**Hand-over note: ¾ inch pulse valve for bag filters**

I visited a builder of dust collectors. He needs a right-angle diaphragm pulse valve, normally closed and worked by a remote solenoid pilot. It fires short blasts from the header tank into a row of filter bags. He would take 30,000 a year.

**What it fits**
- The tank stub and the blowpipe are plain ¾ inch Schedule 40 pipe, 26.7 mm outside, square to each other. The stub ends 41.3 mm from the blowpipe's centreline, and the blowpipe ends 19.8 mm below the stub's. Either may be cut up to 3 mm short. Each joint must take in at least 20 mm of pipe.
- Pipes can't be threaded or welded on site. Both have their own brackets.
- The pilot line has a 4 mm bore and a 1/8 inch taper thread (ISO 7-1). It arrives from above.
- Valves sit side by side at 100 mm centres. A lift-off guard runs 60 mm above the stub's centreline; the pilot fitting may pass through it.

**What it must do**
- The tank's relief valve is set at 8.6 bar. The valve must stand 1.5 times that without yielding, and still fire at 0.5 bar.
- Kv at least 10, with pulses of 100 to 300 ms.
- A million pulses before anything needs replacing.
- Outdoors, -30 to 70 °C, with condensate in the air.
- No more than 0.7 kg, because it hangs on the pipes.
- Once a year a fitter opens it with ordinary spanners and looks inside, with the valve still on its pipes.

**Money and shop**
- Factory cost: 9 euros at most.
- We are a valve maker with our own foundry and machine shop. Our casting dies take one side-moving core at most, and two people do all the assembly.

**Design reasoning**

## What the air does to the valve

The relief setting, 8.6 bar or 0.86 MPa, sets the loads.

- **Shut:** with a 22 mm seat bore, the air holds the disc down with at least 0.86·π·11² = 327 N.
- **Open:** the chamber above is vented and air pushes from below. The effective radius is midway between the disc's edge (16 mm) and the bowl's wall (25 mm), so the force is 0.86·π·20.5² = 1,135 N. The lift stop must take it.
- **Cover:** 0.86·π·27² = 2.0 kN, or 3.0 kN on proof.
- **Pipes:** each is pushed out with 0.86·π·13.35² = 480 N, which its bracket must take.

Kv 10 means 10 m³/h of water at 1 bar. Without losses water then runs at 14.1 m/s, so the bare minimum is 197 mm². I make the narrowest bore 20.2 mm (320 mm²), which leaves room for a discharge coefficient of 0.62.

## Getting air round a right angle

The pipe ends fix the frame. A seat tube rises from the outlet, and a ring-shaped bowl round it receives the inlet air. The bowl's floor lies 5.3 mm above the end of the blowpipe. The seat is 13.5 mm above the inlet's axis, clear of the inlet bore.

A lift of a quarter of the seat bore (5.5 mm) gives a gap as large as the bore. I take 6 mm: π·22·6 = 415 mm².

| Question | Alternative | Why it loses | Choice |
|---|---|---|---|
| What closes the seat? | The diaphragm itself | Rubber would sag into a 22 mm hole under 0.86 MPa | A stiff disc riveted under it |
| What guides the disc? | A stem in a bush | A sliding fit in wet, dirty air can stick, and needs height | The diaphragm alone |
| What shape of diaphragm? | Flat sheet | Shut, it must stretch nearly 3% across the 14.6 mm between the plate's flat and the clamp: √(14.6² + 3.5²) = 15.0 | Dished, with slack |
| How does air reach the upper chamber? | A hole in the moving diaphragm | It weakens the part that flexes | A hollow pin through the clamped rim |
| What seals the cover? | Separate gasket | One more piece to buy and place | The diaphragm's rim |
| How are plain pipes joined? | O-ring in a fixed groove | Its squeeze can't follow rough pipe of varying diameter | A rubber wedge driven by a nut |

## A diaphragm that flexes a million times

The middle sits 3.5 mm below the rim when shut and 2.5 mm above it when open, so the travel lies on both sides of level. The sheet is 1.2 mm thick in all: nitrile does the sealing, and a 0.3 mm nylon cloth in its upper face carries the pull. If the roll bellies to about 7 mm radius (an estimate), that is 0.86·7 = 6 N/mm, on cloth of 50 N/mm.

The rim is squeezed from 1.2 to 1.0 mm, or 17%. Five M8 bolts on a 75 mm circle do this. Air loads each with only 0.4 kN, so spacing settles the count: 44 mm between bolts, against 53 mm with four.

The disc, diaphragm and a stainless backing plate hang on one 5 mm rivet. It has no shoulder, and its tail is upset while the stack is squeezed with 2 kN, so thickness tolerances don't change the clamp. A 15 mm washer spreads this to 13 MPa on the nylon disc. The bare tail would press with 87 MPa.

The plate's turned-up rim meets the cover's flat roof at full lift, over 123 mm²: 1,135/123 = 9 MPa. Five grooves cross the roof so that air still reaches the whole chamber.

## Closing again, down to half a bar

The bleed bore is 1.5 mm (1.8 mm²) and the pilot line 4 mm (12.6 mm²), so the pilot empties the chamber much faster than the bleed fills it. The pin also sets the cover the right way round.

The spring has 1.2 mm wire, 15.8 mm mean diameter and 3.5 working coils. Its rate is 70,000·1.2⁴/(8·15.8³·3.5) = 1.3 N/mm, which gives 8 N shut and 16 N open. At 0.5 bar the ring outside the seat gives 0.05·(1,320 - 551) = 38 N to start the lift. The spring stands round the rivet's head and inside the pilot boss, which keeps the valve low.

## Gripping plain pipe

The socket is 27.3 mm across and 25.4 mm deep, with a 30 degree mouth. An M40 x 1.5 nut pushes a thin steel cup, and the cup drives the wedge into the mouth and onto the pipe. At 15 N m and a nut factor of 0.2 the push is 15/(0.2·0.04) = 1.9 kN. Over the cup's 515 mm² that is 3.6 MPa, four times the air pressure. The cup keeps the turning nut from twisting the rubber. Both ports use the same three pieces.

## Pieces, and what their making asks

Zinc castings would weigh 2.4 times as much and take the valve past 1 kg, so the castings are aluminium. At 30,000 a year, dies cost less than cutting these shapes from bar.

| Piece | Material | Process | What it asks |
|---|---|---|---|
| Body | A380 | Die cast, one slide; turned, milled, drilled, tapped | At least 1 degree of draft; a web under the flange, so no undercut |
| Cover | A380 | Die cast in a two-part die; milled, drilled, tapped | Boss and ribs along the pull |
| Nut (2) | A380 | Die cast; bored and threaded | Ribs along the pull; relief behind the thread |
| Diaphragm | Nitrile | Compression moulded onto its ply | Even thickness |
| Diaphragm ply | Coated nylon cloth | Heat set and trimmed | Shallow dish |
| Sealing disc | PA6 | Injection moulded through a web in its hole, then drilled | No weld line on the sealing face |
| Backing plate | Stainless 304 | Blanked, drawn, pierced | Rounded corner |
| Seal retainer (2) | Steel DC01, zinc plated | Blanked, drawn, pierced | Generous bend |
| Rivet | Stainless 304 | Cold headed; tail upset at assembly | Plain shank |
| Bleed pin | Aluminium 6061-T6 | Turned from bar | Lead-in chamfers |
| Pipe seal (2) | Nitrile | Compression moulded | Parting line off cone and bore |
| Spring | Stainless 304 | Coiled | Closed ends |

Condensate wets the rivet and the pin, so each is of the metal that it touches. Bought in stainless: M8 x 25 bolts, plain and lock washers, and the rivet's washer.

## Two people at one bench

1. Press the bleed pin into the body.
2. Stack washer, disc, diaphragm and plate, push the rivet down through them, squeeze, and set the tail.
3. Lay this unit over the pin, and stand the spring on it.
4. Lower the cover, and tighten the bolts crosswise to 7 N m.
5. Put seal, retainer and nut on each spigot, with anti-seize paste.
6. Test for leaks and fire a few pulses.

## Against the brief

| Target | Verdict |
|---|---|
| Plain pipes at 41.3 and 19.8 mm | Met: the socket shoulders lie there, with no site threading or welding |
| 20 mm of pipe in each joint | Met: 25.4 mm, or 22.4 mm if cut 3 mm short |
| Pilot thread from above | Met: Rc 1/8 in the top boss |
| 100 mm centres | Met: 88.7 mm over the diaphragm's edge |
| 60 mm above the stub's axis | Met: 49.5 mm |
| 1.5 times 8.6 bar | To be tested; the bowl's wall sees 1.29·25/3.5 = 9 MPa, each bolt 0.6 kN |
| Fires at 0.5 bar | To be tested; the forces allow it, leaving out the diaphragm's stiffness |
| Kv 10; 100 to 300 ms | To be tested |
| A million pulses | To be tested |
| -30 to 70 °C, condensate | To be tested, above all the nitrile when cold |
| 0.7 kg | About 0.61 kg by estimate; to be weighed |
| Yearly look inside | Met, with guard and pilot line off: five bolts free the cover, and the disc unit lifts out |
| 9 euros | Not costed; served by die casting, the rim as gasket, and one coupling for both ports |
| One side core | Met: the inlet's |
| Two assemblers | To be tested; about 136 valves a day over 220 days |

Trade-offs that I accept:

- Only friction holds the pipes, so the brackets are essential. Whether each can hold 480 N is still open: the buyer must tell us before release.
- The cover joint has no metal stop, so bolt torque sets the squeeze.
- The spring alone can't close the valve against the flow; the refilled chamber must.
- Bare aluminium threads can seize without paste.
- The body's die shuts off at only 2 degrees beside the inlet's web.
- The rivet has 0.1 mm a side in the plate's hole, which suits hands better than a robot.

design.py (build123d, millimetres) builds the pieces and their assembly, and ends with product, the parts list, where each made piece names the folder of its shop programs. Its other words: bodies: what moves as one, the first standing still; joins: how the copies of a body hold; joints: a tree, each at 0 in the pose drawn; holds_by: the pair that keeps a setting, or hand, or load; stops: copies that meet at the end of a range; springs: their two ends; order: each copy with the way it comes from, and how far; show: about six seconds of the product at work; stands: false if it is held, hung or bolted down; mounted: what a wall, door or bench holds; set: formed after fitting; comes_out: pulls right out; slings: cloth or cord fast to two bodies; part_of: the larger machine; yearly: how many are made in a year; spec: the ratings, loads, sizes and flows of such a product.

FILE: design.py
"""Remote-pilot diaphragm pulse valve, 3/4 inch, right angle, with compression couplings."""
from math import cos, pi, radians, sin, tan

from build123d import *


RATED_BAR, NUT_TORQUE = 8.6, 15  # working pressure; N m on a coupling nut
UPRIGHT = (Align.CENTER, Align.CENTER, Align.MIN)
DRAFT, EDGE, BLEND = 2, 0.6, 0.8  # castings: degrees, outside and inside radius
SLOPE = tan(radians(DRAFT))
POINT = 0.3  # length of a drill's point, in diameters

# Flange outline, shared by body, diaphragm and cover
BOLTS, BOLT_CIRCLE_R, FLANGE_R, LUG_R, LUG_BLEND = 5, 37.5, 33.5, 8.2, 5
FRONT_X, FRONT_Y = (BOLT_CIRCLE_R * f(radians(180 / BOLTS)) for f in (sin, cos))
FRONT = FRONT_Y + LUG_R

# Bolts ISO 4017 M8, washers ISO 7089 and DIN 7980
BOLT_D, BOLT_PITCH, BOLT_HOLE, BOLT_AF, BOLT_HEAD = 8, 1.25, 9, 13, 5.3
BOLT_L = 25
BOLT_TURNS = (30, 0, 40, 25, 5)
WASHER_ID, WASHER_OD, WASHER_T = 8.4, 16, 1.6
LOCK_ID, LOCK_OD, LOCK_T, LOCK_SPLIT = 8.7, 12.7, 2, 0.35  # pressed flat

# Body, about the point where the two port axes cross
FLANGE_TOP, FLANGE_T, LUG_T, LUG_BOSS_R = 20.5, 5, 10, 7.2
INLET_END, OUTLET_END = 66.7, 45.2
BOWL_R, BOWL_WALL, BOWL_KNEE, BOWL_CURVE, BOWL_FLOOR, FLOOR_R = 25, 3.5, -7.5, 11, -14.5, 17.5
SEAT_Z, SEAT_BORE, SEAT_OD, THROAT = 13.5, 22, 26.5, 20.2
NECK_R, COLLAR_R, INLET_BORE, INLET_THROAT = 16.5, 20.9, 24, 22.4
FLANGE_UNDER = FLANGE_TOP - FLANGE_T

# Couplings for 3/4 inch Schedule 40 pipe; depths are from the spigot's end
PIPE_D, SOCKET_D, SOCKET_L = 26.7, 27.3, 25.4
MOUTH_L, MOUTH_ANGLE, NOSE_D, NOSE_L = 6.3, 30, 36.6, 4.5
NOSE_LEAD, NOSE_LEAD_L, SEAL_LEAD, SEAL_LEAD_L = 0.5, 0.9, 0.7, 1.2  # lead the retainer onto the nose and the pipe into the seal
THREAD_D, THREAD_PITCH, THREAD_END, RELIEF_D, RELIEF_END = 40, 1.5, 21, 37.6, 24.5  # M40 x 1.5 (ISO 965, 6H/6g)
SPIGOT_UNDER, NUT_OVER = 0.11, 0.1  # the threads are cut so far off their basic diameters, in the middle of 6g and 6H
NUT_L, NUT_FACE_R, NUT_BACK_R, NUT_HOLE, NUT_FLANGE, NUT_EDGE, NUT_LEAD = 28.5, 24.6, 25.2, 28, 3.5, 1.2, 0.3
NUT_RELIEF_D, NUT_RELIEF_L, NUT_CHAMFER = 40.4, 4, 0.5
RIBS, RIB_CIRCLE_R, RIB_START, RIB_NOSE_R, RIB_BACK_R, RIB_TURN = 8, 24.4, 4, 3.6, 4.1, -13
RETAINER_T, RETAINER_HOLE = 0.5, 27.3
RETAINER_ID, RETAINER_H, RETAINER_BEND = 37, 7, 1.5
SEAL_OD, SEAL_L, SEAL_IN = 34.5, 11, 5.7
NUT_OFF, NUT_TIGHT = -11 * 360, 360  # degrees from finger tight: off the thread, and the seal filling its room round the pipe
MOUTH_SLOPE = tan(radians(MOUTH_ANGLE))
MOUTH_R = SOCKET_D / 2 + MOUTH_L * MOUTH_SLOPE
LEAD_L = (THREAD_D - NOSE_D) / 2
NECK_BLEND = [(NECK_R, THREAD_END + LEAD_L, 1.5), (NECK_R, RELIEF_END), (0, RELIEF_END)]
SEAL_BACK = SEAL_IN - SEAL_L
RETAINER_BACK = SEAL_BACK - RETAINER_T
NUT_FACE = RETAINER_BACK - NUT_FLANGE

# Cover, from its joint face
COVER_FLANGE, COVER_LUG, COVER_RIB, CROWN_H, CROWN_R = 5.8, 7.6, 9, 9.2, 24.5
BOSS_H, BOSS_FOOT_R, BOSS_TOP_R, BOSS_EDGE = 28, 13, 10, 2
PAD_W, PAD_L, PAD_H = 23, 10.5, 12.5
PILOT_D, PILOT_PITCH, PILOT_TAPER, PILOT_SINK = 9.728, 0.907, 1 / 16, 10.4  # taper thread Rc 1/8 (ISO 7-1), drawn plain at its gauge diameter
CHAMBER_TOP_R, CHAMBER_KNEE_R, CHAMBER_KNEE_Z = 18.5, 21.8, 4.5
CLAMP_R, CLAMP_EDGE, CLAMP_RAMP = 27.5, 4, 4  # the diaphragm bends round a cast radius; a ramp of 1 in 4 runs on through the stock
POCKET_D, POCKET_H = 18, 16
GROOVE_W, GROOVE_H, VENT_R, GROOVE_R = 3, 7, 19, 22.5  # grooves across the lift stop; the long one holds the bleed's mouth

# Diaphragm unit and spring
RUBBER_T, CLAMP_GAP, RUBBER_PROUD = 1.2, 1, 0.5  # the gap is set by the bolts, at 7 N m, and in the middle by the riveter's pad, at 2 kN
NOTCH_X, NOTCH_W, NOTCH_DEPTH = 13.5, 7, 2  # in the front edge, between the lugs and the bleed's tongue
PLY_T, PLY_BACK = 0.3, 1  # cloth of 50 N/mm; solid rubber lies round its edge, the rivet and the bleed pin
LIFT, ROLL_IN_R, ROLL_OUT_R, ROLL_BEND = 6, 18.5, 22.5, 3  # the dished roll gives the slack for the lift
DISC_D, DISC_T, DISC_EDGE = 32, 3.5, 1.5
PLATE_D, PLATE_T, PLATE_H, PLATE_BEND = 31, 1.5, 3.4, 1.6
RIVET_D, RIVET_HOLE, RIVET_HEAD_D, RIVET_HEAD_H, UPSET_D, UPSET_H = 5, 5.2, 13.5, 2.5, 7.5, 2
RIVET_SEAL, RIVET_LEAD, RIVET_LEAD_L = 4.5, 0.4, 1.5  # the rubber's hole seals on the shank, whose tip is a 15 degree cone
RIVET_WASHER_ID, RIVET_WASHER_OD, RIVET_WASHER_T = 5.3, 15, 1  # ISO 7093 M5
SPRING_OD, SPRING_WIRE, SPRING_COILS, SPRING_FREE = 17, 1.2, 3.5, 24
RIVET_GRIP = PLATE_T + CLAMP_GAP + DISC_T + RIVET_WASHER_T

# Bleed from the inlet to the chamber over the diaphragm
BLEED_Y, BLEED_BORE = -31.5, 1.5
PIN_HOLE, PIN_PRESS, PIN_SHANK_L, PIN_HEAD_D, PIN_HEAD_L, PIN_LEAD = 3, 0.03, 5, 4.2, 4, 0.3
PIN_POCKET_D, PIN_POCKET_L, PIN_SINK, RISER_D, RISER_L = 4.5, 3.5, 5.5, 3, 9  # the countersink finds the pin, the step keeps it in
CORING_X, CORING_L, CORING_W, BODY_CORING, COVER_CORING = 9.5, 9.5, 5.5, 8, 5  # pockets for even walls
DUCT_D, DUCT_ANGLE, DUCT_Z, DUCT_L = 2, 15, 7.3, 11
DUCT_WAY = Vector(0, -cos(radians(DUCT_ANGLE)), sin(radians(DUCT_ANGLE)))
DUCT_END = Vector(0, BLEED_Y, DUCT_Z)

# Heights in the body's frame, with the valve shut
COVER_Z = FLANGE_TOP + CLAMP_GAP
PLATE_Z = SEAT_Z + DISC_T + CLAMP_GAP
SPRING_Z = PLATE_Z + PLATE_T
SPRING_L = COVER_Z + POCKET_H - SPRING_Z
CHAMBER_H = PLATE_Z + PLATE_H + LIFT - COVER_Z  # the chamber's flat roof stops the plate
AXIS_Z = OUTLET_END - NUT_FACE

# The diaphragm's upper face, from the rivet over the roll to beyond the clamped rim, as (r, z); it is drawn at its free thickness
RIM_Z, HUB_Z = (z + (RUBBER_T - CLAMP_GAP) / 2 for z in (COVER_Z, PLATE_Z))
ROLL = [(1, HUB_Z), (ROLL_IN_R, HUB_Z), (ROLL_OUT_R, RIM_Z), (2 * BOWL_R, RIM_Z)]

# A port's z points into the body from the spigot's end
INLET = Location((0, -INLET_END, 0), (-90, 0, 0))
OUTLET = Location((0, 0, -OUTLET_END))
FRONT_FACE = Plane((0, -FRONT, FLANGE_UNDER), z_dir=(0, 1, -SLOPE))


def bolt_places():
    return PolarLocations(BOLT_CIRCLE_R, BOLTS, start_angle=90)


def level(edges, z):
    return edges.filter_by(Plane.XY).filter_by_position(Axis.Z, z - 0.01, z + 0.01)


def turned(*corners):
    """A solid of revolution about z through (r, z) corners; a third number rounds that corner."""
    with BuildPart() as solid:
        with BuildSketch(Plane.XZ) as section:
            Polygon(*[corner[:2] for corner in corners], align=None)
            for r, z, radius in (corner for corner in corners if len(corner) == 3):
                fillet(section.vertices().sort_by_distance((r, z))[0], radius)
        revolve(axis=Axis.Z)
    return solid.part


def drafted(sketch, start, end, angle=DRAFT, edge=0):
    """A sketch drawn out between two heights, narrowing by the angle; edge rounds the far end."""
    with BuildPart() as solid:
        extrude(Pos(Z=start) * sketch, end - start, dir=(0, 0, 1))
        draft(solid.faces() - solid.faces().filter_by(Plane.XY), Plane.XY.offset(start), angle if end > start else -angle)
        if edge:
            fillet(level(solid.edges(), end), edge)
    return solid.part


def flange_outline(grow=0):
    with BuildSketch() as outline:
        Circle(FLANGE_R + grow)
        with bolt_places():
            Circle(LUG_R + grow)
        with Locations((0, -FRONT_Y)):
            Rectangle(2 * FRONT_X, 2 * (LUG_R + grow))
        fillet([v for v in outline.vertices() if abs(Vector(v).length - FLANGE_R - grow) < 0.01], LUG_BLEND)
    return outline.sketch


def coring(face_z, depth):
    """Two blind pockets in a joint face, one on each side of the bleed."""
    with BuildSketch() as slot:
        SlotOverall(CORING_L, CORING_W)
    pocket = drafted(slot.sketch, face_z, face_z + depth, 2 * DRAFT, 1.5)
    return [Pos(x, BLEED_Y) * pocket for x in (-CORING_X, CORING_X)]


def body_shell(stock=0):
    """The body without spigots and holes; stock lies on the flange and the seat."""
    top, seat, collar = FLANGE_TOP + stock, SEAT_Z + stock, RELIEF_END - OUTLET_END
    knee_r = BOWL_R - (FLANGE_TOP - BOWL_KNEE) * SLOPE
    with BuildSketch() as lug:
        SlotCenterToCenter(2 * LUG_BOSS_R, 2 * LUG_BOSS_R)
    boss = drafted(lug.sketch, FLANGE_UNDER, FLANGE_TOP - LUG_T, edge=2 * EDGE)
    within_rim = flange_outline(-0.5).face()
    with BuildPart() as shell:
        # Inlet neck, and the web that ties it to the flange
        with BuildSketch(Plane.XZ):
            Trapezoid(2 * (NECK_R + FLANGE_UNDER * SLOPE), FLANGE_UNDER, 90 + DRAFT, align=(Align.CENTER, Align.MIN))
        extrude(amount=INLET_END)
        split(bisect_by=FRONT_FACE)
        with BuildSketch(Plane.XZ):
            Circle(NECK_R)
        extrude(amount=INLET_END - THREAD_END)
        # Bowl, lug bosses and flange
        add(turned((0, FLANGE_UNDER), (BOWL_R + BOWL_WALL, FLANGE_UNDER), (knee_r + BOWL_WALL, BOWL_KNEE - 1.2, BOWL_CURVE + BOWL_WALL),
                   (COLLAR_R + 0.1, BOWL_FLOOR - 1, 2), (COLLAR_R, collar), (0, collar)))
        fillet(shell.edges(Select.NEW), 1.5)
        with PolarLocations(BOLT_CIRCLE_R - LUG_BOSS_R, BOLTS, start_angle=90):
            add(boss)
        fillet(shell.edges(Select.NEW), 1)
        add(drafted(flange_outline(), FLANGE_UNDER, top))
        fillet([e for e in level(shell.edges(), FLANGE_UNDER) if within_rim.is_inside((e.center().X, e.center().Y))], BLEND)
        # Ring chamber and seat tube
        add(turned((0, top), (BOWL_R + EDGE + stock, top), (BOWL_R, FLANGE_TOP - EDGE), (knee_r, BOWL_KNEE, BOWL_CURVE), (FLOOR_R, BOWL_FLOOR, 2),
                   (SEAT_OD / 2 + (SEAT_Z - BOWL_FLOOR) * SLOPE, BOWL_FLOOR, 1.5), (SEAT_OD / 2 - stock * SLOPE, seat),
                   (SEAT_BORE / 2, seat), (THROAT / 2, collar), (0, collar)), mode=Mode.SUBTRACT)
        add(coring(top, -BODY_CORING - stock), mode=Mode.SUBTRACT)
    return shell.part


def inlet_passage():
    start, end = THREAD_END, INLET_END - FLOOR_R
    return INLET * turned((0, start), (INLET_BORE / 2, start), (INLET_THROAT / 2, end), (0, end))


def make_body():
    spigot = [(0, 0), (NOSE_D / 2 - NOSE_LEAD, 0), (NOSE_D / 2, NOSE_LEAD_L), (NOSE_D / 2, NOSE_L),
              (THREAD_D / 2, NOSE_L + LEAD_L), (THREAD_D / 2, THREAD_END)]
    socket = turned((0, 0), (MOUTH_R, 0), (SOCKET_D / 2, MOUTH_L), (SOCKET_D / 2, SOCKET_L), (0, SOCKET_L))
    with BuildPart() as body:
        add(body_shell())
        add(INLET * turned(*spigot, *NECK_BLEND))
        add(OUTLET * turned(*spigot, (RELIEF_D / 2, THREAD_END), (RELIEF_D / 2, RELIEF_END), (0, RELIEF_END)))
        add([inlet_passage(), INLET * socket, OUTLET * socket], mode=Mode.SUBTRACT)
        with Locations((0, 0, FLANGE_TOP)):
            with bolt_places():
                Hole(BOLT_D / 2, LUG_T + 1)
            with Locations((0, BLEED_Y)):
                Hole(PIN_HOLE / 2, FLANGE_TOP)
    return body.part


def cover_shell(stock=0):
    """The cover without its holes; stock lies on the joint face."""
    with BuildSketch() as between_lugs:
        Circle(BOLT_CIRCLE_R + 3)
        Circle(CROWN_R - 2, mode=Mode.SUBTRACT)
        with bolt_places():
            Circle(LUG_R + 0.2, mode=Mode.SUBTRACT)
        with PolarLocations(FLANGE_R, BOLTS, start_angle=90):
            Rectangle(FLANGE_R, COVER_RIB, mode=Mode.SUBTRACT)
        add(between_lugs.faces().sort_by(Axis.X)[0], mode=Mode.INTERSECT)
        fillet([v for v in between_lugs.vertices() if CROWN_R < Vector(v).length < FLANGE_R], 2)
    hollow = drafted(between_lugs.sketch, COVER_LUG + 1, COVER_FLANGE, 5, BLEND)
    with BuildSketch() as pad, Locations((0, PAD_L / 2 - FRONT)):
        RectangleRounded(PAD_W, PAD_L, 2 * EDGE)
    with BuildSketch() as bridge, Locations((0, -BOWL_R)):
        Rectangle(PAD_W - 3, PAD_L)
    with BuildSketch() as grooves:
        with PolarLocations(VENT_R / 2, BOLTS, start_angle=-90):
            SlotOverall(VENT_R, GROOVE_W)
        with Locations((0, -GROOVE_R / 2)):
            SlotOverall(GROOVE_R, GROOVE_W, rotation=90)
    with BuildPart() as shell:
        add(drafted(flange_outline(), 0, COVER_LUG))
        with PolarLocations(0, BOLTS - 1, angular_range=-360 * (BOLTS - 1) / BOLTS):
            add(hollow, mode=Mode.SUBTRACT)
        rim = [e for e in level(shell.edges(), COVER_FLANGE) if e.center().length > FLANGE_R - 0.5]
        fillet(level(shell.edges(), COVER_LUG) + rim, EDGE)
        # Crown with the pilot boss, the pad over the bleed, and the bridge between them
        add(turned((0, 1), (CROWN_R + 1, 1), (CROWN_R + 1, COVER_FLANGE), (CROWN_R, COVER_FLANGE, BLEND), (CROWN_R - EDGE, CROWN_H),
                   (BOSS_FOOT_R, CROWN_H, 1.5), (BOSS_TOP_R, BOSS_H, BOSS_EDGE), (0, BOSS_H)))
        add(drafted(bridge.sketch, COVER_FLANGE, CROWN_H))
        fillet([e for e in level(shell.edges(), CROWN_H) if e.center().length > CROWN_R - 2], BLEND)
        add(drafted(pad.sketch, 0, PAD_H, edge=BLEND))
        fillet([e for e in level(shell.edges(), COVER_LUG) if abs(e.center().X) < PAD_W / 2 and e.center().Y < -CROWN_R - 1], BLEND)
        if stock:
            add(drafted(flange_outline(stock * SLOPE), -stock, 0))
        # Upper chamber with its rounded clamping edge, spring pocket and grooves
        add(turned((0, -1), (CLAMP_R + CLAMP_RAMP, -1), (CLAMP_R, 0), (BOWL_R, 0, CLAMP_EDGE), (CHAMBER_KNEE_R, CHAMBER_KNEE_Z, 2),
                   (CHAMBER_TOP_R, CHAMBER_H, 2), (POCKET_D / 2 + 0.6, CHAMBER_H, BLEND), (POCKET_D / 2, POCKET_H, 0.3), (0, POCKET_H)), mode=Mode.SUBTRACT)
        add(drafted(grooves.sketch, 0, GROOVE_H, 2 * DRAFT, EDGE), mode=Mode.SUBTRACT)
        add(coring(-stock, COVER_CORING + stock), mode=Mode.SUBTRACT)
    return shell.part


def make_cover():
    with BuildPart() as cover:
        add(cover_shell())
        with bolt_places():
            Hole(BOLT_HOLE / 2)
        with Locations((0, 0, BOSS_H)):
            CounterSinkHole(PILOT_D / 2, PILOT_SINK / 2, BOSS_H, 90)
        with Locations((0, BLEED_Y)):
            add(turned((0, 0), (PIN_SINK / 2, 0), (PIN_POCKET_D / 2, (PIN_SINK - PIN_POCKET_D) / 2), (PIN_POCKET_D / 2, PIN_POCKET_L),
                       (RISER_D / 2, PIN_POCKET_L + POINT * (PIN_POCKET_D - RISER_D)), (RISER_D / 2, RISER_L), (0, RISER_L + POINT * RISER_D)), mode=Mode.SUBTRACT)
        with BuildSketch(Plane(DUCT_END, z_dir=DUCT_WAY)):
            Circle(DUCT_D / 2)
        extrude(amount=-DUCT_L, mode=Mode.SUBTRACT)
    return cover.part


def nut_shell(stock=0):
    """The nut before it is hollowed; stock lies on its back."""
    back, longer = NUT_L + stock, stock / NUT_L
    rib = turned((0, RIB_START), (RIB_NOSE_R, RIB_START, NUT_EDGE), (RIB_BACK_R + longer * (RIB_BACK_R - RIB_NOSE_R), back), (0, back))
    with BuildPart() as shell:
        add(turned((0, 0), (NUT_FACE_R, 0, NUT_EDGE), (NUT_BACK_R + longer * (NUT_BACK_R - NUT_FACE_R), back), (0, back)))
        with PolarLocations(RIB_CIRCLE_R, RIBS, start_angle=180 / RIBS):
            add(rib, rotation=(0, 0, 180))
        fillet(shell.edges(Select.NEW), BLEND)
    return shell.part


def make_nut():
    relief, sink = NUT_FLANGE + NUT_RELIEF_L, THREAD_D / 2 + NUT_CHAMFER
    with BuildPart() as nut:
        add(nut_shell())
        add(turned((0, 0), (NUT_HOLE / 2 + NUT_LEAD, 0), (NUT_HOLE / 2, NUT_LEAD), (NUT_HOLE / 2, NUT_FLANGE),
                   (NUT_RELIEF_D / 2, NUT_FLANGE), (NUT_RELIEF_D / 2, relief),
                   (THREAD_D / 2, relief), (THREAD_D / 2, NUT_L - NUT_CHAMFER), (sink, NUT_L), (0, NUT_L)), mode=Mode.SUBTRACT)
    return nut.part


def make_pipe_seal():
    # Free shape, with the nut finger tight and no pipe in it
    tip_r, heel = MOUTH_R - SEAL_IN * MOUTH_SLOPE, (MOUTH_R - SEAL_OD / 2) / MOUTH_SLOPE
    return turned((PIPE_D / 2, SEAL_BACK + SEAL_LEAD_L), (PIPE_D / 2 + SEAL_LEAD, SEAL_BACK), (SEAL_OD / 2, SEAL_BACK, RETAINER_BEND),
                  (SEAL_OD / 2, heel), (tip_r, SEAL_IN), (PIPE_D / 2, SEAL_IN))


def cup(outside, height, wall, bend, hole):
    r = outside / 2
    return turned((hole / 2, 0), (r, 0, bend + wall), (r, height), (r - wall, height), (r - wall, wall, bend), (hole / 2, wall))


def make_seal_retainer():
    return cup(RETAINER_ID + 2 * RETAINER_T, RETAINER_H, RETAINER_T, RETAINER_BEND, RETAINER_HOLE)


def make_backing_plate():
    return cup(PLATE_D, PLATE_H, PLATE_T, PLATE_BEND, RIVET_HOLE)


def diaphragm_outline(back):
    """back draws the edges in, but for those of the bolt holes."""
    with BuildSketch() as outline:
        add(flange_outline(RUBBER_PROUD - back))
        with Locations(*[(x, -FRONT - RUBBER_PROUD) for x in (-NOTCH_X, NOTCH_X)]):
            RectangleRounded(NOTCH_W + 2 * back, 2 * (NOTCH_DEPTH + back), 1.5 + back, mode=Mode.SUBTRACT)
        with bolt_places():
            Circle(BOLT_HOLE / 2, mode=Mode.SUBTRACT)
        with Locations((0, BLEED_Y)):
            Circle(PIN_HEAD_D / 2 + back, mode=Mode.SUBTRACT)
        Circle(RIVET_SEAL / 2 + back, mode=Mode.SUBTRACT)
    return outline.sketch


def membrane(thickness, back=0):
    """A layer under the diaphragm's upper face."""
    with BuildPart() as layer:
        with BuildSketch(Plane.XZ):
            with BuildLine():
                FilletPolyline(ROLL, radius=ROLL_BEND)
                offset(amount=thickness, side=Side.RIGHT)
            make_face()
        revolve(axis=Axis.Z)
        extrude(diaphragm_outline(back), 2 * RIM_Z, mode=Mode.INTERSECT)
    return layer.part


def make_diaphragm_ply():
    # Nylon cloth, coated airtight with nitrile; it lies on the side that is vented, and carries the pressure
    return membrane(PLY_T, PLY_BACK)


def make_diaphragm():
    # Nitrile, cured onto the ply and round its edges
    with BuildPart() as diaphragm:
        add(membrane(RUBBER_T))
        add(make_diaphragm_ply(), mode=Mode.SUBTRACT)
    return diaphragm.part


def make_sealing_disc():
    return turned((RIVET_HOLE / 2, 0), (DISC_D / 2, 0), (DISC_D / 2 - DISC_T * SLOPE, DISC_T, DISC_EDGE), (RIVET_HOLE / 2, DISC_T))

def rivet_head():
    """The head as (r, z) corners, from the face under it."""
    return [(RIVET_D / 2, 0), (RIVET_HEAD_D / 2, 0), (RIVET_HEAD_D / 2, RIVET_HEAD_H - 0.8), (RIVET_HEAD_D / 2 - 0.8, RIVET_HEAD_H), (0, RIVET_HEAD_H)]


def make_rivet():
    # The shank has no shoulder, so the tail is upset onto the squeezed stack, whatever its height
    end = -RIVET_GRIP - UPSET_H
    return turned((0, end), (UPSET_D / 2, end, 1), (UPSET_D / 2, -RIVET_GRIP), (RIVET_D / 2, -RIVET_GRIP), *rivet_head())


def make_bleed_pin():
    bore, shank, head = BLEED_BORE / 2, (PIN_HOLE + PIN_PRESS) / 2, PIN_HEAD_D / 2
    return turned((bore, -PIN_SHANK_L), (shank - PIN_LEAD / 2, -PIN_SHANK_L), (shank, PIN_LEAD - PIN_SHANK_L), (shank, 0), (head, 0),
                  (head, PIN_HEAD_L - PIN_LEAD), (head - PIN_LEAD, PIN_HEAD_L), (bore, PIN_HEAD_L))


def ring(inside, outside, height):
    return turned((inside / 2, 0), (outside / 2, 0), (outside / 2, height), (inside / 2, height))


def make_spring():
    return ring(SPRING_OD - 2 * SPRING_WIRE, SPRING_OD, SPRING_L)


def make_rivet_washer():
    return ring(RIVET_WASHER_ID, RIVET_WASHER_OD, RIVET_WASHER_T)


def make_washer():
    return ring(WASHER_ID, WASHER_OD, WASHER_T)


def make_lock_washer():
    with BuildPart() as washer:
        add(ring(LOCK_ID, LOCK_OD, LOCK_T))
        with Locations(Location((LOCK_OD / 2, 0, LOCK_T / 2), (30, 0, 0))):
            Box(LOCK_OD / 2, LOCK_SPLIT, 4 * LOCK_T, mode=Mode.SUBTRACT)
    return washer.part


def make_bolt():
    flat = BOLT_AF / 2
    with BuildPart() as bolt:
        with BuildSketch():
            RegularPolygon(flat, 6, major_radius=False)
        extrude(amount=BOLT_HEAD)
        add(turned((0, 0), (flat, 0), (flat + 1.2, 0.7), (flat + 1.2, BOLT_HEAD - 0.8), (flat - 0.2, BOLT_HEAD), (0, BOLT_HEAD)), mode=Mode.INTERSECT)
        add(turned((0, -BOLT_L), (BOLT_D / 2 - 0.6, -BOLT_L), (BOLT_D / 2, 0.6 - BOLT_L), (BOLT_D / 2, 0), (0, 0)))
    return bolt.part


if __name__ == "__main__":
    nut, seal, retainer = make_nut(), make_pipe_seal(), make_seal_retainer()
    bolt, washer, lock_washer = make_bolt(), make_washer(), make_lock_washer()
    valve = Pos(Z=AXIS_Z)
    ports = [valve * INLET, valve * OUTLET]
    lugs = [valve * Pos(Z=COVER_Z + COVER_LUG) * place for place in bolt_places()]
    assembly = Compound(children=[
        valve * make_body(),  # Body-1
        valve * Pos(Z=COVER_Z) * make_cover(),  # Cover-1
        valve * Pos(0, BLEED_Y, FLANGE_TOP) * make_bleed_pin(),  # Bleed pin-1
        valve * make_diaphragm(),  # Diaphragm-1
        valve * make_diaphragm_ply(),  # Diaphragm ply-1
        valve * Pos(Z=SEAT_Z) * make_sealing_disc(),  # Sealing disc-1
        valve * Pos(Z=PLATE_Z) * make_backing_plate(),  # Backing plate-1
        valve * Pos(Z=SPRING_Z) * make_rivet(),  # Rivet-1
        valve * Pos(Z=SEAT_Z - RIVET_WASHER_T) * make_rivet_washer(),  # Rivet washer-1
        valve * Pos(Z=SPRING_Z) * make_spring(),  # Spring-1
        *[lug * washer for lug in lugs],  # Washer
        *[lug * Pos(Z=WASHER_T) * lock_washer for lug in lugs],  # Lock washer
        *[lug * Pos(Z=WASHER_T + LOCK_T) * Rot(Z=turn) * bolt for lug, turn in zip(lugs, BOLT_TURNS)],  # Bolt
        *[port * seal for port in ports],  # Pipe seal
        *[port * Pos(Z=RETAINER_BACK) * retainer for port in ports],  # Seal retainer
        *[port * Pos(Z=NUT_FACE) * Rot(Z=RIB_TURN + 180 / RIBS) * nut for port in ports],  # Nut
    ])


def copies(name, count=BOLTS):
    return [f"{name}-{n + 1}" for n in range(count)]


def thread(male, place, start, end):
    return {"male": male, "d": THREAD_D, "pitch": THREAD_PITCH, "from": (place * Pos(Z=start)).position, "to": (place * Pos(Z=end)).position}


BLAST_FORCE = RATED_BAR / 10 * pi * ((BOWL_R + DISC_D / 2) / 2) ** 2  # N on the diaphragm, with its upper side vented
UP, DOWN, FORWARD = [0, 0, 1], [0, 0, -1], [0, -1, 0]
CAST = {"material": "aluminium A380", "finish": "cast aluminium"}
NITRILE = {"material": "rubber NBR", "finish": "black rubber"}
STAINLESS = {"material": "stainless steel 304", "finish": "stainless steel"}

product = {
    "name": "Remote-pilot diaphragm pulse valve, 3/4 inch",
    "yearly": 30000,
    "part_of": "dust collector",
    "pieces": {
        "Body": {"folder": "body", **CAST, "threads": [thread(True, port, NOSE_L, THREAD_END) for port in (INLET, OUTLET)]},
        "Cover": {"folder": "cover", **CAST},
        "Nut": {"folder": "nut", **CAST, "threads": [thread(False, Pos(), NUT_FLANGE + NUT_RELIEF_L, NUT_L)]},
        "Diaphragm": {"folder": "diaphragm", **NITRILE},
        "Diaphragm ply": {"folder": "diaphragm_ply", "material": "fabric", "finish": "black fabric"},
        "Pipe seal": {"folder": "pipe_seal", **NITRILE},
        "Sealing disc": {"folder": "sealing_disc", "material": "PA6", "finish": "white plastic"},
        "Backing plate": {"folder": "backing_plate", **STAINLESS},
        "Seal retainer": {"folder": "seal_retainer", "material": "steel DC01", "finish": "zinc steel"},
        # Condensate wets rivet and bleed pin, so each is of the metal that it touches
        "Rivet": {"folder": "rivet", **STAINLESS, "set": True},
        "Bleed pin": {"folder": "bleed_pin", "material": "aluminium 6061-T6", "finish": "aluminium"},
        "Spring": {"folder": "spring", **STAINLESS},
        "Bolt": {"bought": f"ISO4017 M{BOLT_D}x{BOLT_L}", **STAINLESS},
        "Washer": {"bought": f"ISO7089 M{BOLT_D}", **STAINLESS},
        "Lock washer": {"bought": "spring lock washer M8, DIN 7980, square section, 8.1 x 12.7 x 2", **STAINLESS, "grams": 1},
        "Rivet washer": {"bought": "large or penny washer ISO7093 M5, 15 x 1, stainless steel", **STAINLESS, "grams": 1.2},
    },
    "bodies": {
        "housing": ["Body-1", "Cover-1", "Diaphragm-1", "Diaphragm ply-1"],
        "disc": ["Sealing disc-1", "Backing plate-1", "Rivet-1", "Rivet washer-1"],
        # A retainer is loose: its nut pushes it along, and the seal keeps it from turning; listed with the nut
        "inlet nut": ["Nut-1", "Seal retainer-1"],
        "outlet nut": ["Nut-2", "Seal retainer-2"],
    },
    "joins": [["Bleed pin-1", "Body-1", "press"], ["Diaphragm-1", "Diaphragm ply-1", "overmould"], ["Rivet-1", "Rivet washer-1", "stake"]],
    "joints": [
        # Air lifts the disc, and air and spring return it; the diaphragm alone guides it, with no sliding faces
        {"name": "lift", "type": "slide", "on": "housing", "moves": "disc", "at": [0, 0, AXIS_Z + SEAT_Z], "axis": UP,
         "range": [0, LIFT], "holds_by": "load"},
        {"name": "inlet coupling", "type": "screw", "on": "housing", "moves": "inlet nut", "at": [0, -INLET_END, AXIS_Z], "axis": [0, 1, 0],
         "pitch": THREAD_PITCH, "range": [NUT_OFF, NUT_TIGHT], "comes_out": True},
        {"name": "outlet coupling", "type": "screw", "on": "housing", "moves": "outlet nut", "at": [0, 0, AXIS_Z - OUTLET_END], "axis": UP,
         "pitch": THREAD_PITCH, "range": [NUT_OFF, NUT_TIGHT], "comes_out": True},
    ],
    "stops": [
        {"joint": "lift", "at": 0, "between": ["Sealing disc-1", "Body-1"]},
        {"joint": "lift", "at": LIFT, "between": ["Backing plate-1", "Cover-1"]},
    ],
    # The diaphragm is rubber on cloth: its rim is bolted in the housing, its middle is riveted to the disc, and its roll folds between them
    "slings": [[name, "housing", "disc"] for name in ("Diaphragm-1", "Diaphragm ply-1")],
    "springs": [{"copy": "Spring-1", "from": ["housing", [0, 0, AXIS_Z + SPRING_Z + SPRING_L]], "to": ["disc", [0, 0, AXIS_Z + SPRING_Z]]}],
    "order": [
        {"put": ["Body-1"]},
        {"put": ["Bleed pin-1"], "from": UP, "travel": 15},
        {"group": "diaphragm", "steps": [{"put": ["Diaphragm ply-1"]}, {"put": ["Diaphragm-1"], "from": DOWN, "travel": 10}]},
        {"group": "diaphragm unit", "steps": [
            {"put": ["Rivet washer-1"]},
            *[{"put": [name], "from": UP, "travel": 20} for name in ("Sealing disc-1", "@diaphragm", "Backing plate-1", "Rivet-1")]]},
        *[{"put": names, "from": UP, "travel": 35} for names in (
            ["@diaphragm unit"], ["Spring-1"], ["Cover-1"], copies("Washer"), copies("Lock washer"), copies("Bolt"))],
        # The nuts go on with anti-seize paste in their threads
        *[{"put": [f"{name}-{n}"], "from": way, "travel": 35}
          for n, way in ((1, FORWARD), (2, DOWN)) for name in ("Pipe seal", "Seal retainer", "Nut")],
    ],
    "show": [
        {"move": {"inlet coupling": -360, "outlet coupling": -360}, "seconds": 1.4},
        {"move": {"inlet coupling": NUT_TIGHT, "outlet coupling": NUT_TIGHT}, "seconds": 1.8},
        *[{"move": {"lift": to}, "seconds": seconds} for _ in range(2) for to, seconds in ((LIFT, 0.5), (0, 0.7))],
        {"move": {"inlet coupling": 0, "outlet coupling": 0}, "seconds": 0.6},
    ],
    # The tank's stub and the blowpipe carry the valve; they and the solenoid pilot belong to the dust collector
    "stands": False,
    "mounted": ["Body-1"],
    "spec": {
        "size": [86.8, 121, None],
        "grams": 610,
        "mates": [["Cover-1", "Rc1/8"]],
        "loads": [{"in": "Body-1", "bar": RATED_BAR}, {"in": "Cover-1", "bar": RATED_BAR},
                  {"joint": "lift", "newtons": round(BLAST_FORCE)},
                  *[{"joint": f"{port} coupling", "newton_metres": NUT_TORQUE} for port in ("inlet", "outlet")]],
        "work": [{"drive": "lift", "by": "fluid", "out": "lift", "travel": LIFT}],
        # The blast, whose bore is by area: over the seat it is a ring as high as the lift; then the bleed, with the disc on its stop
        "flows": [
            {"of": "air", "bar": RATED_BAR, "in": [0, MOUTH_L - INLET_END, AXIS_Z], "out": [0, 0, AXIS_Z - OUTLET_END + MOUTH_L],
             "open": {"lift": LIFT}, "shut": {"lift": 0}, "bore": 20},
            {"of": "air", "bar": RATED_BAR, "in": [0, MOUTH_L - INLET_END, AXIS_Z], "out": [0, 0, AXIS_Z + COVER_Z + BOSS_H - 2],
             "open": {"lift": LIFT}, "bore": BLEED_BORE},
        ],
    },
}
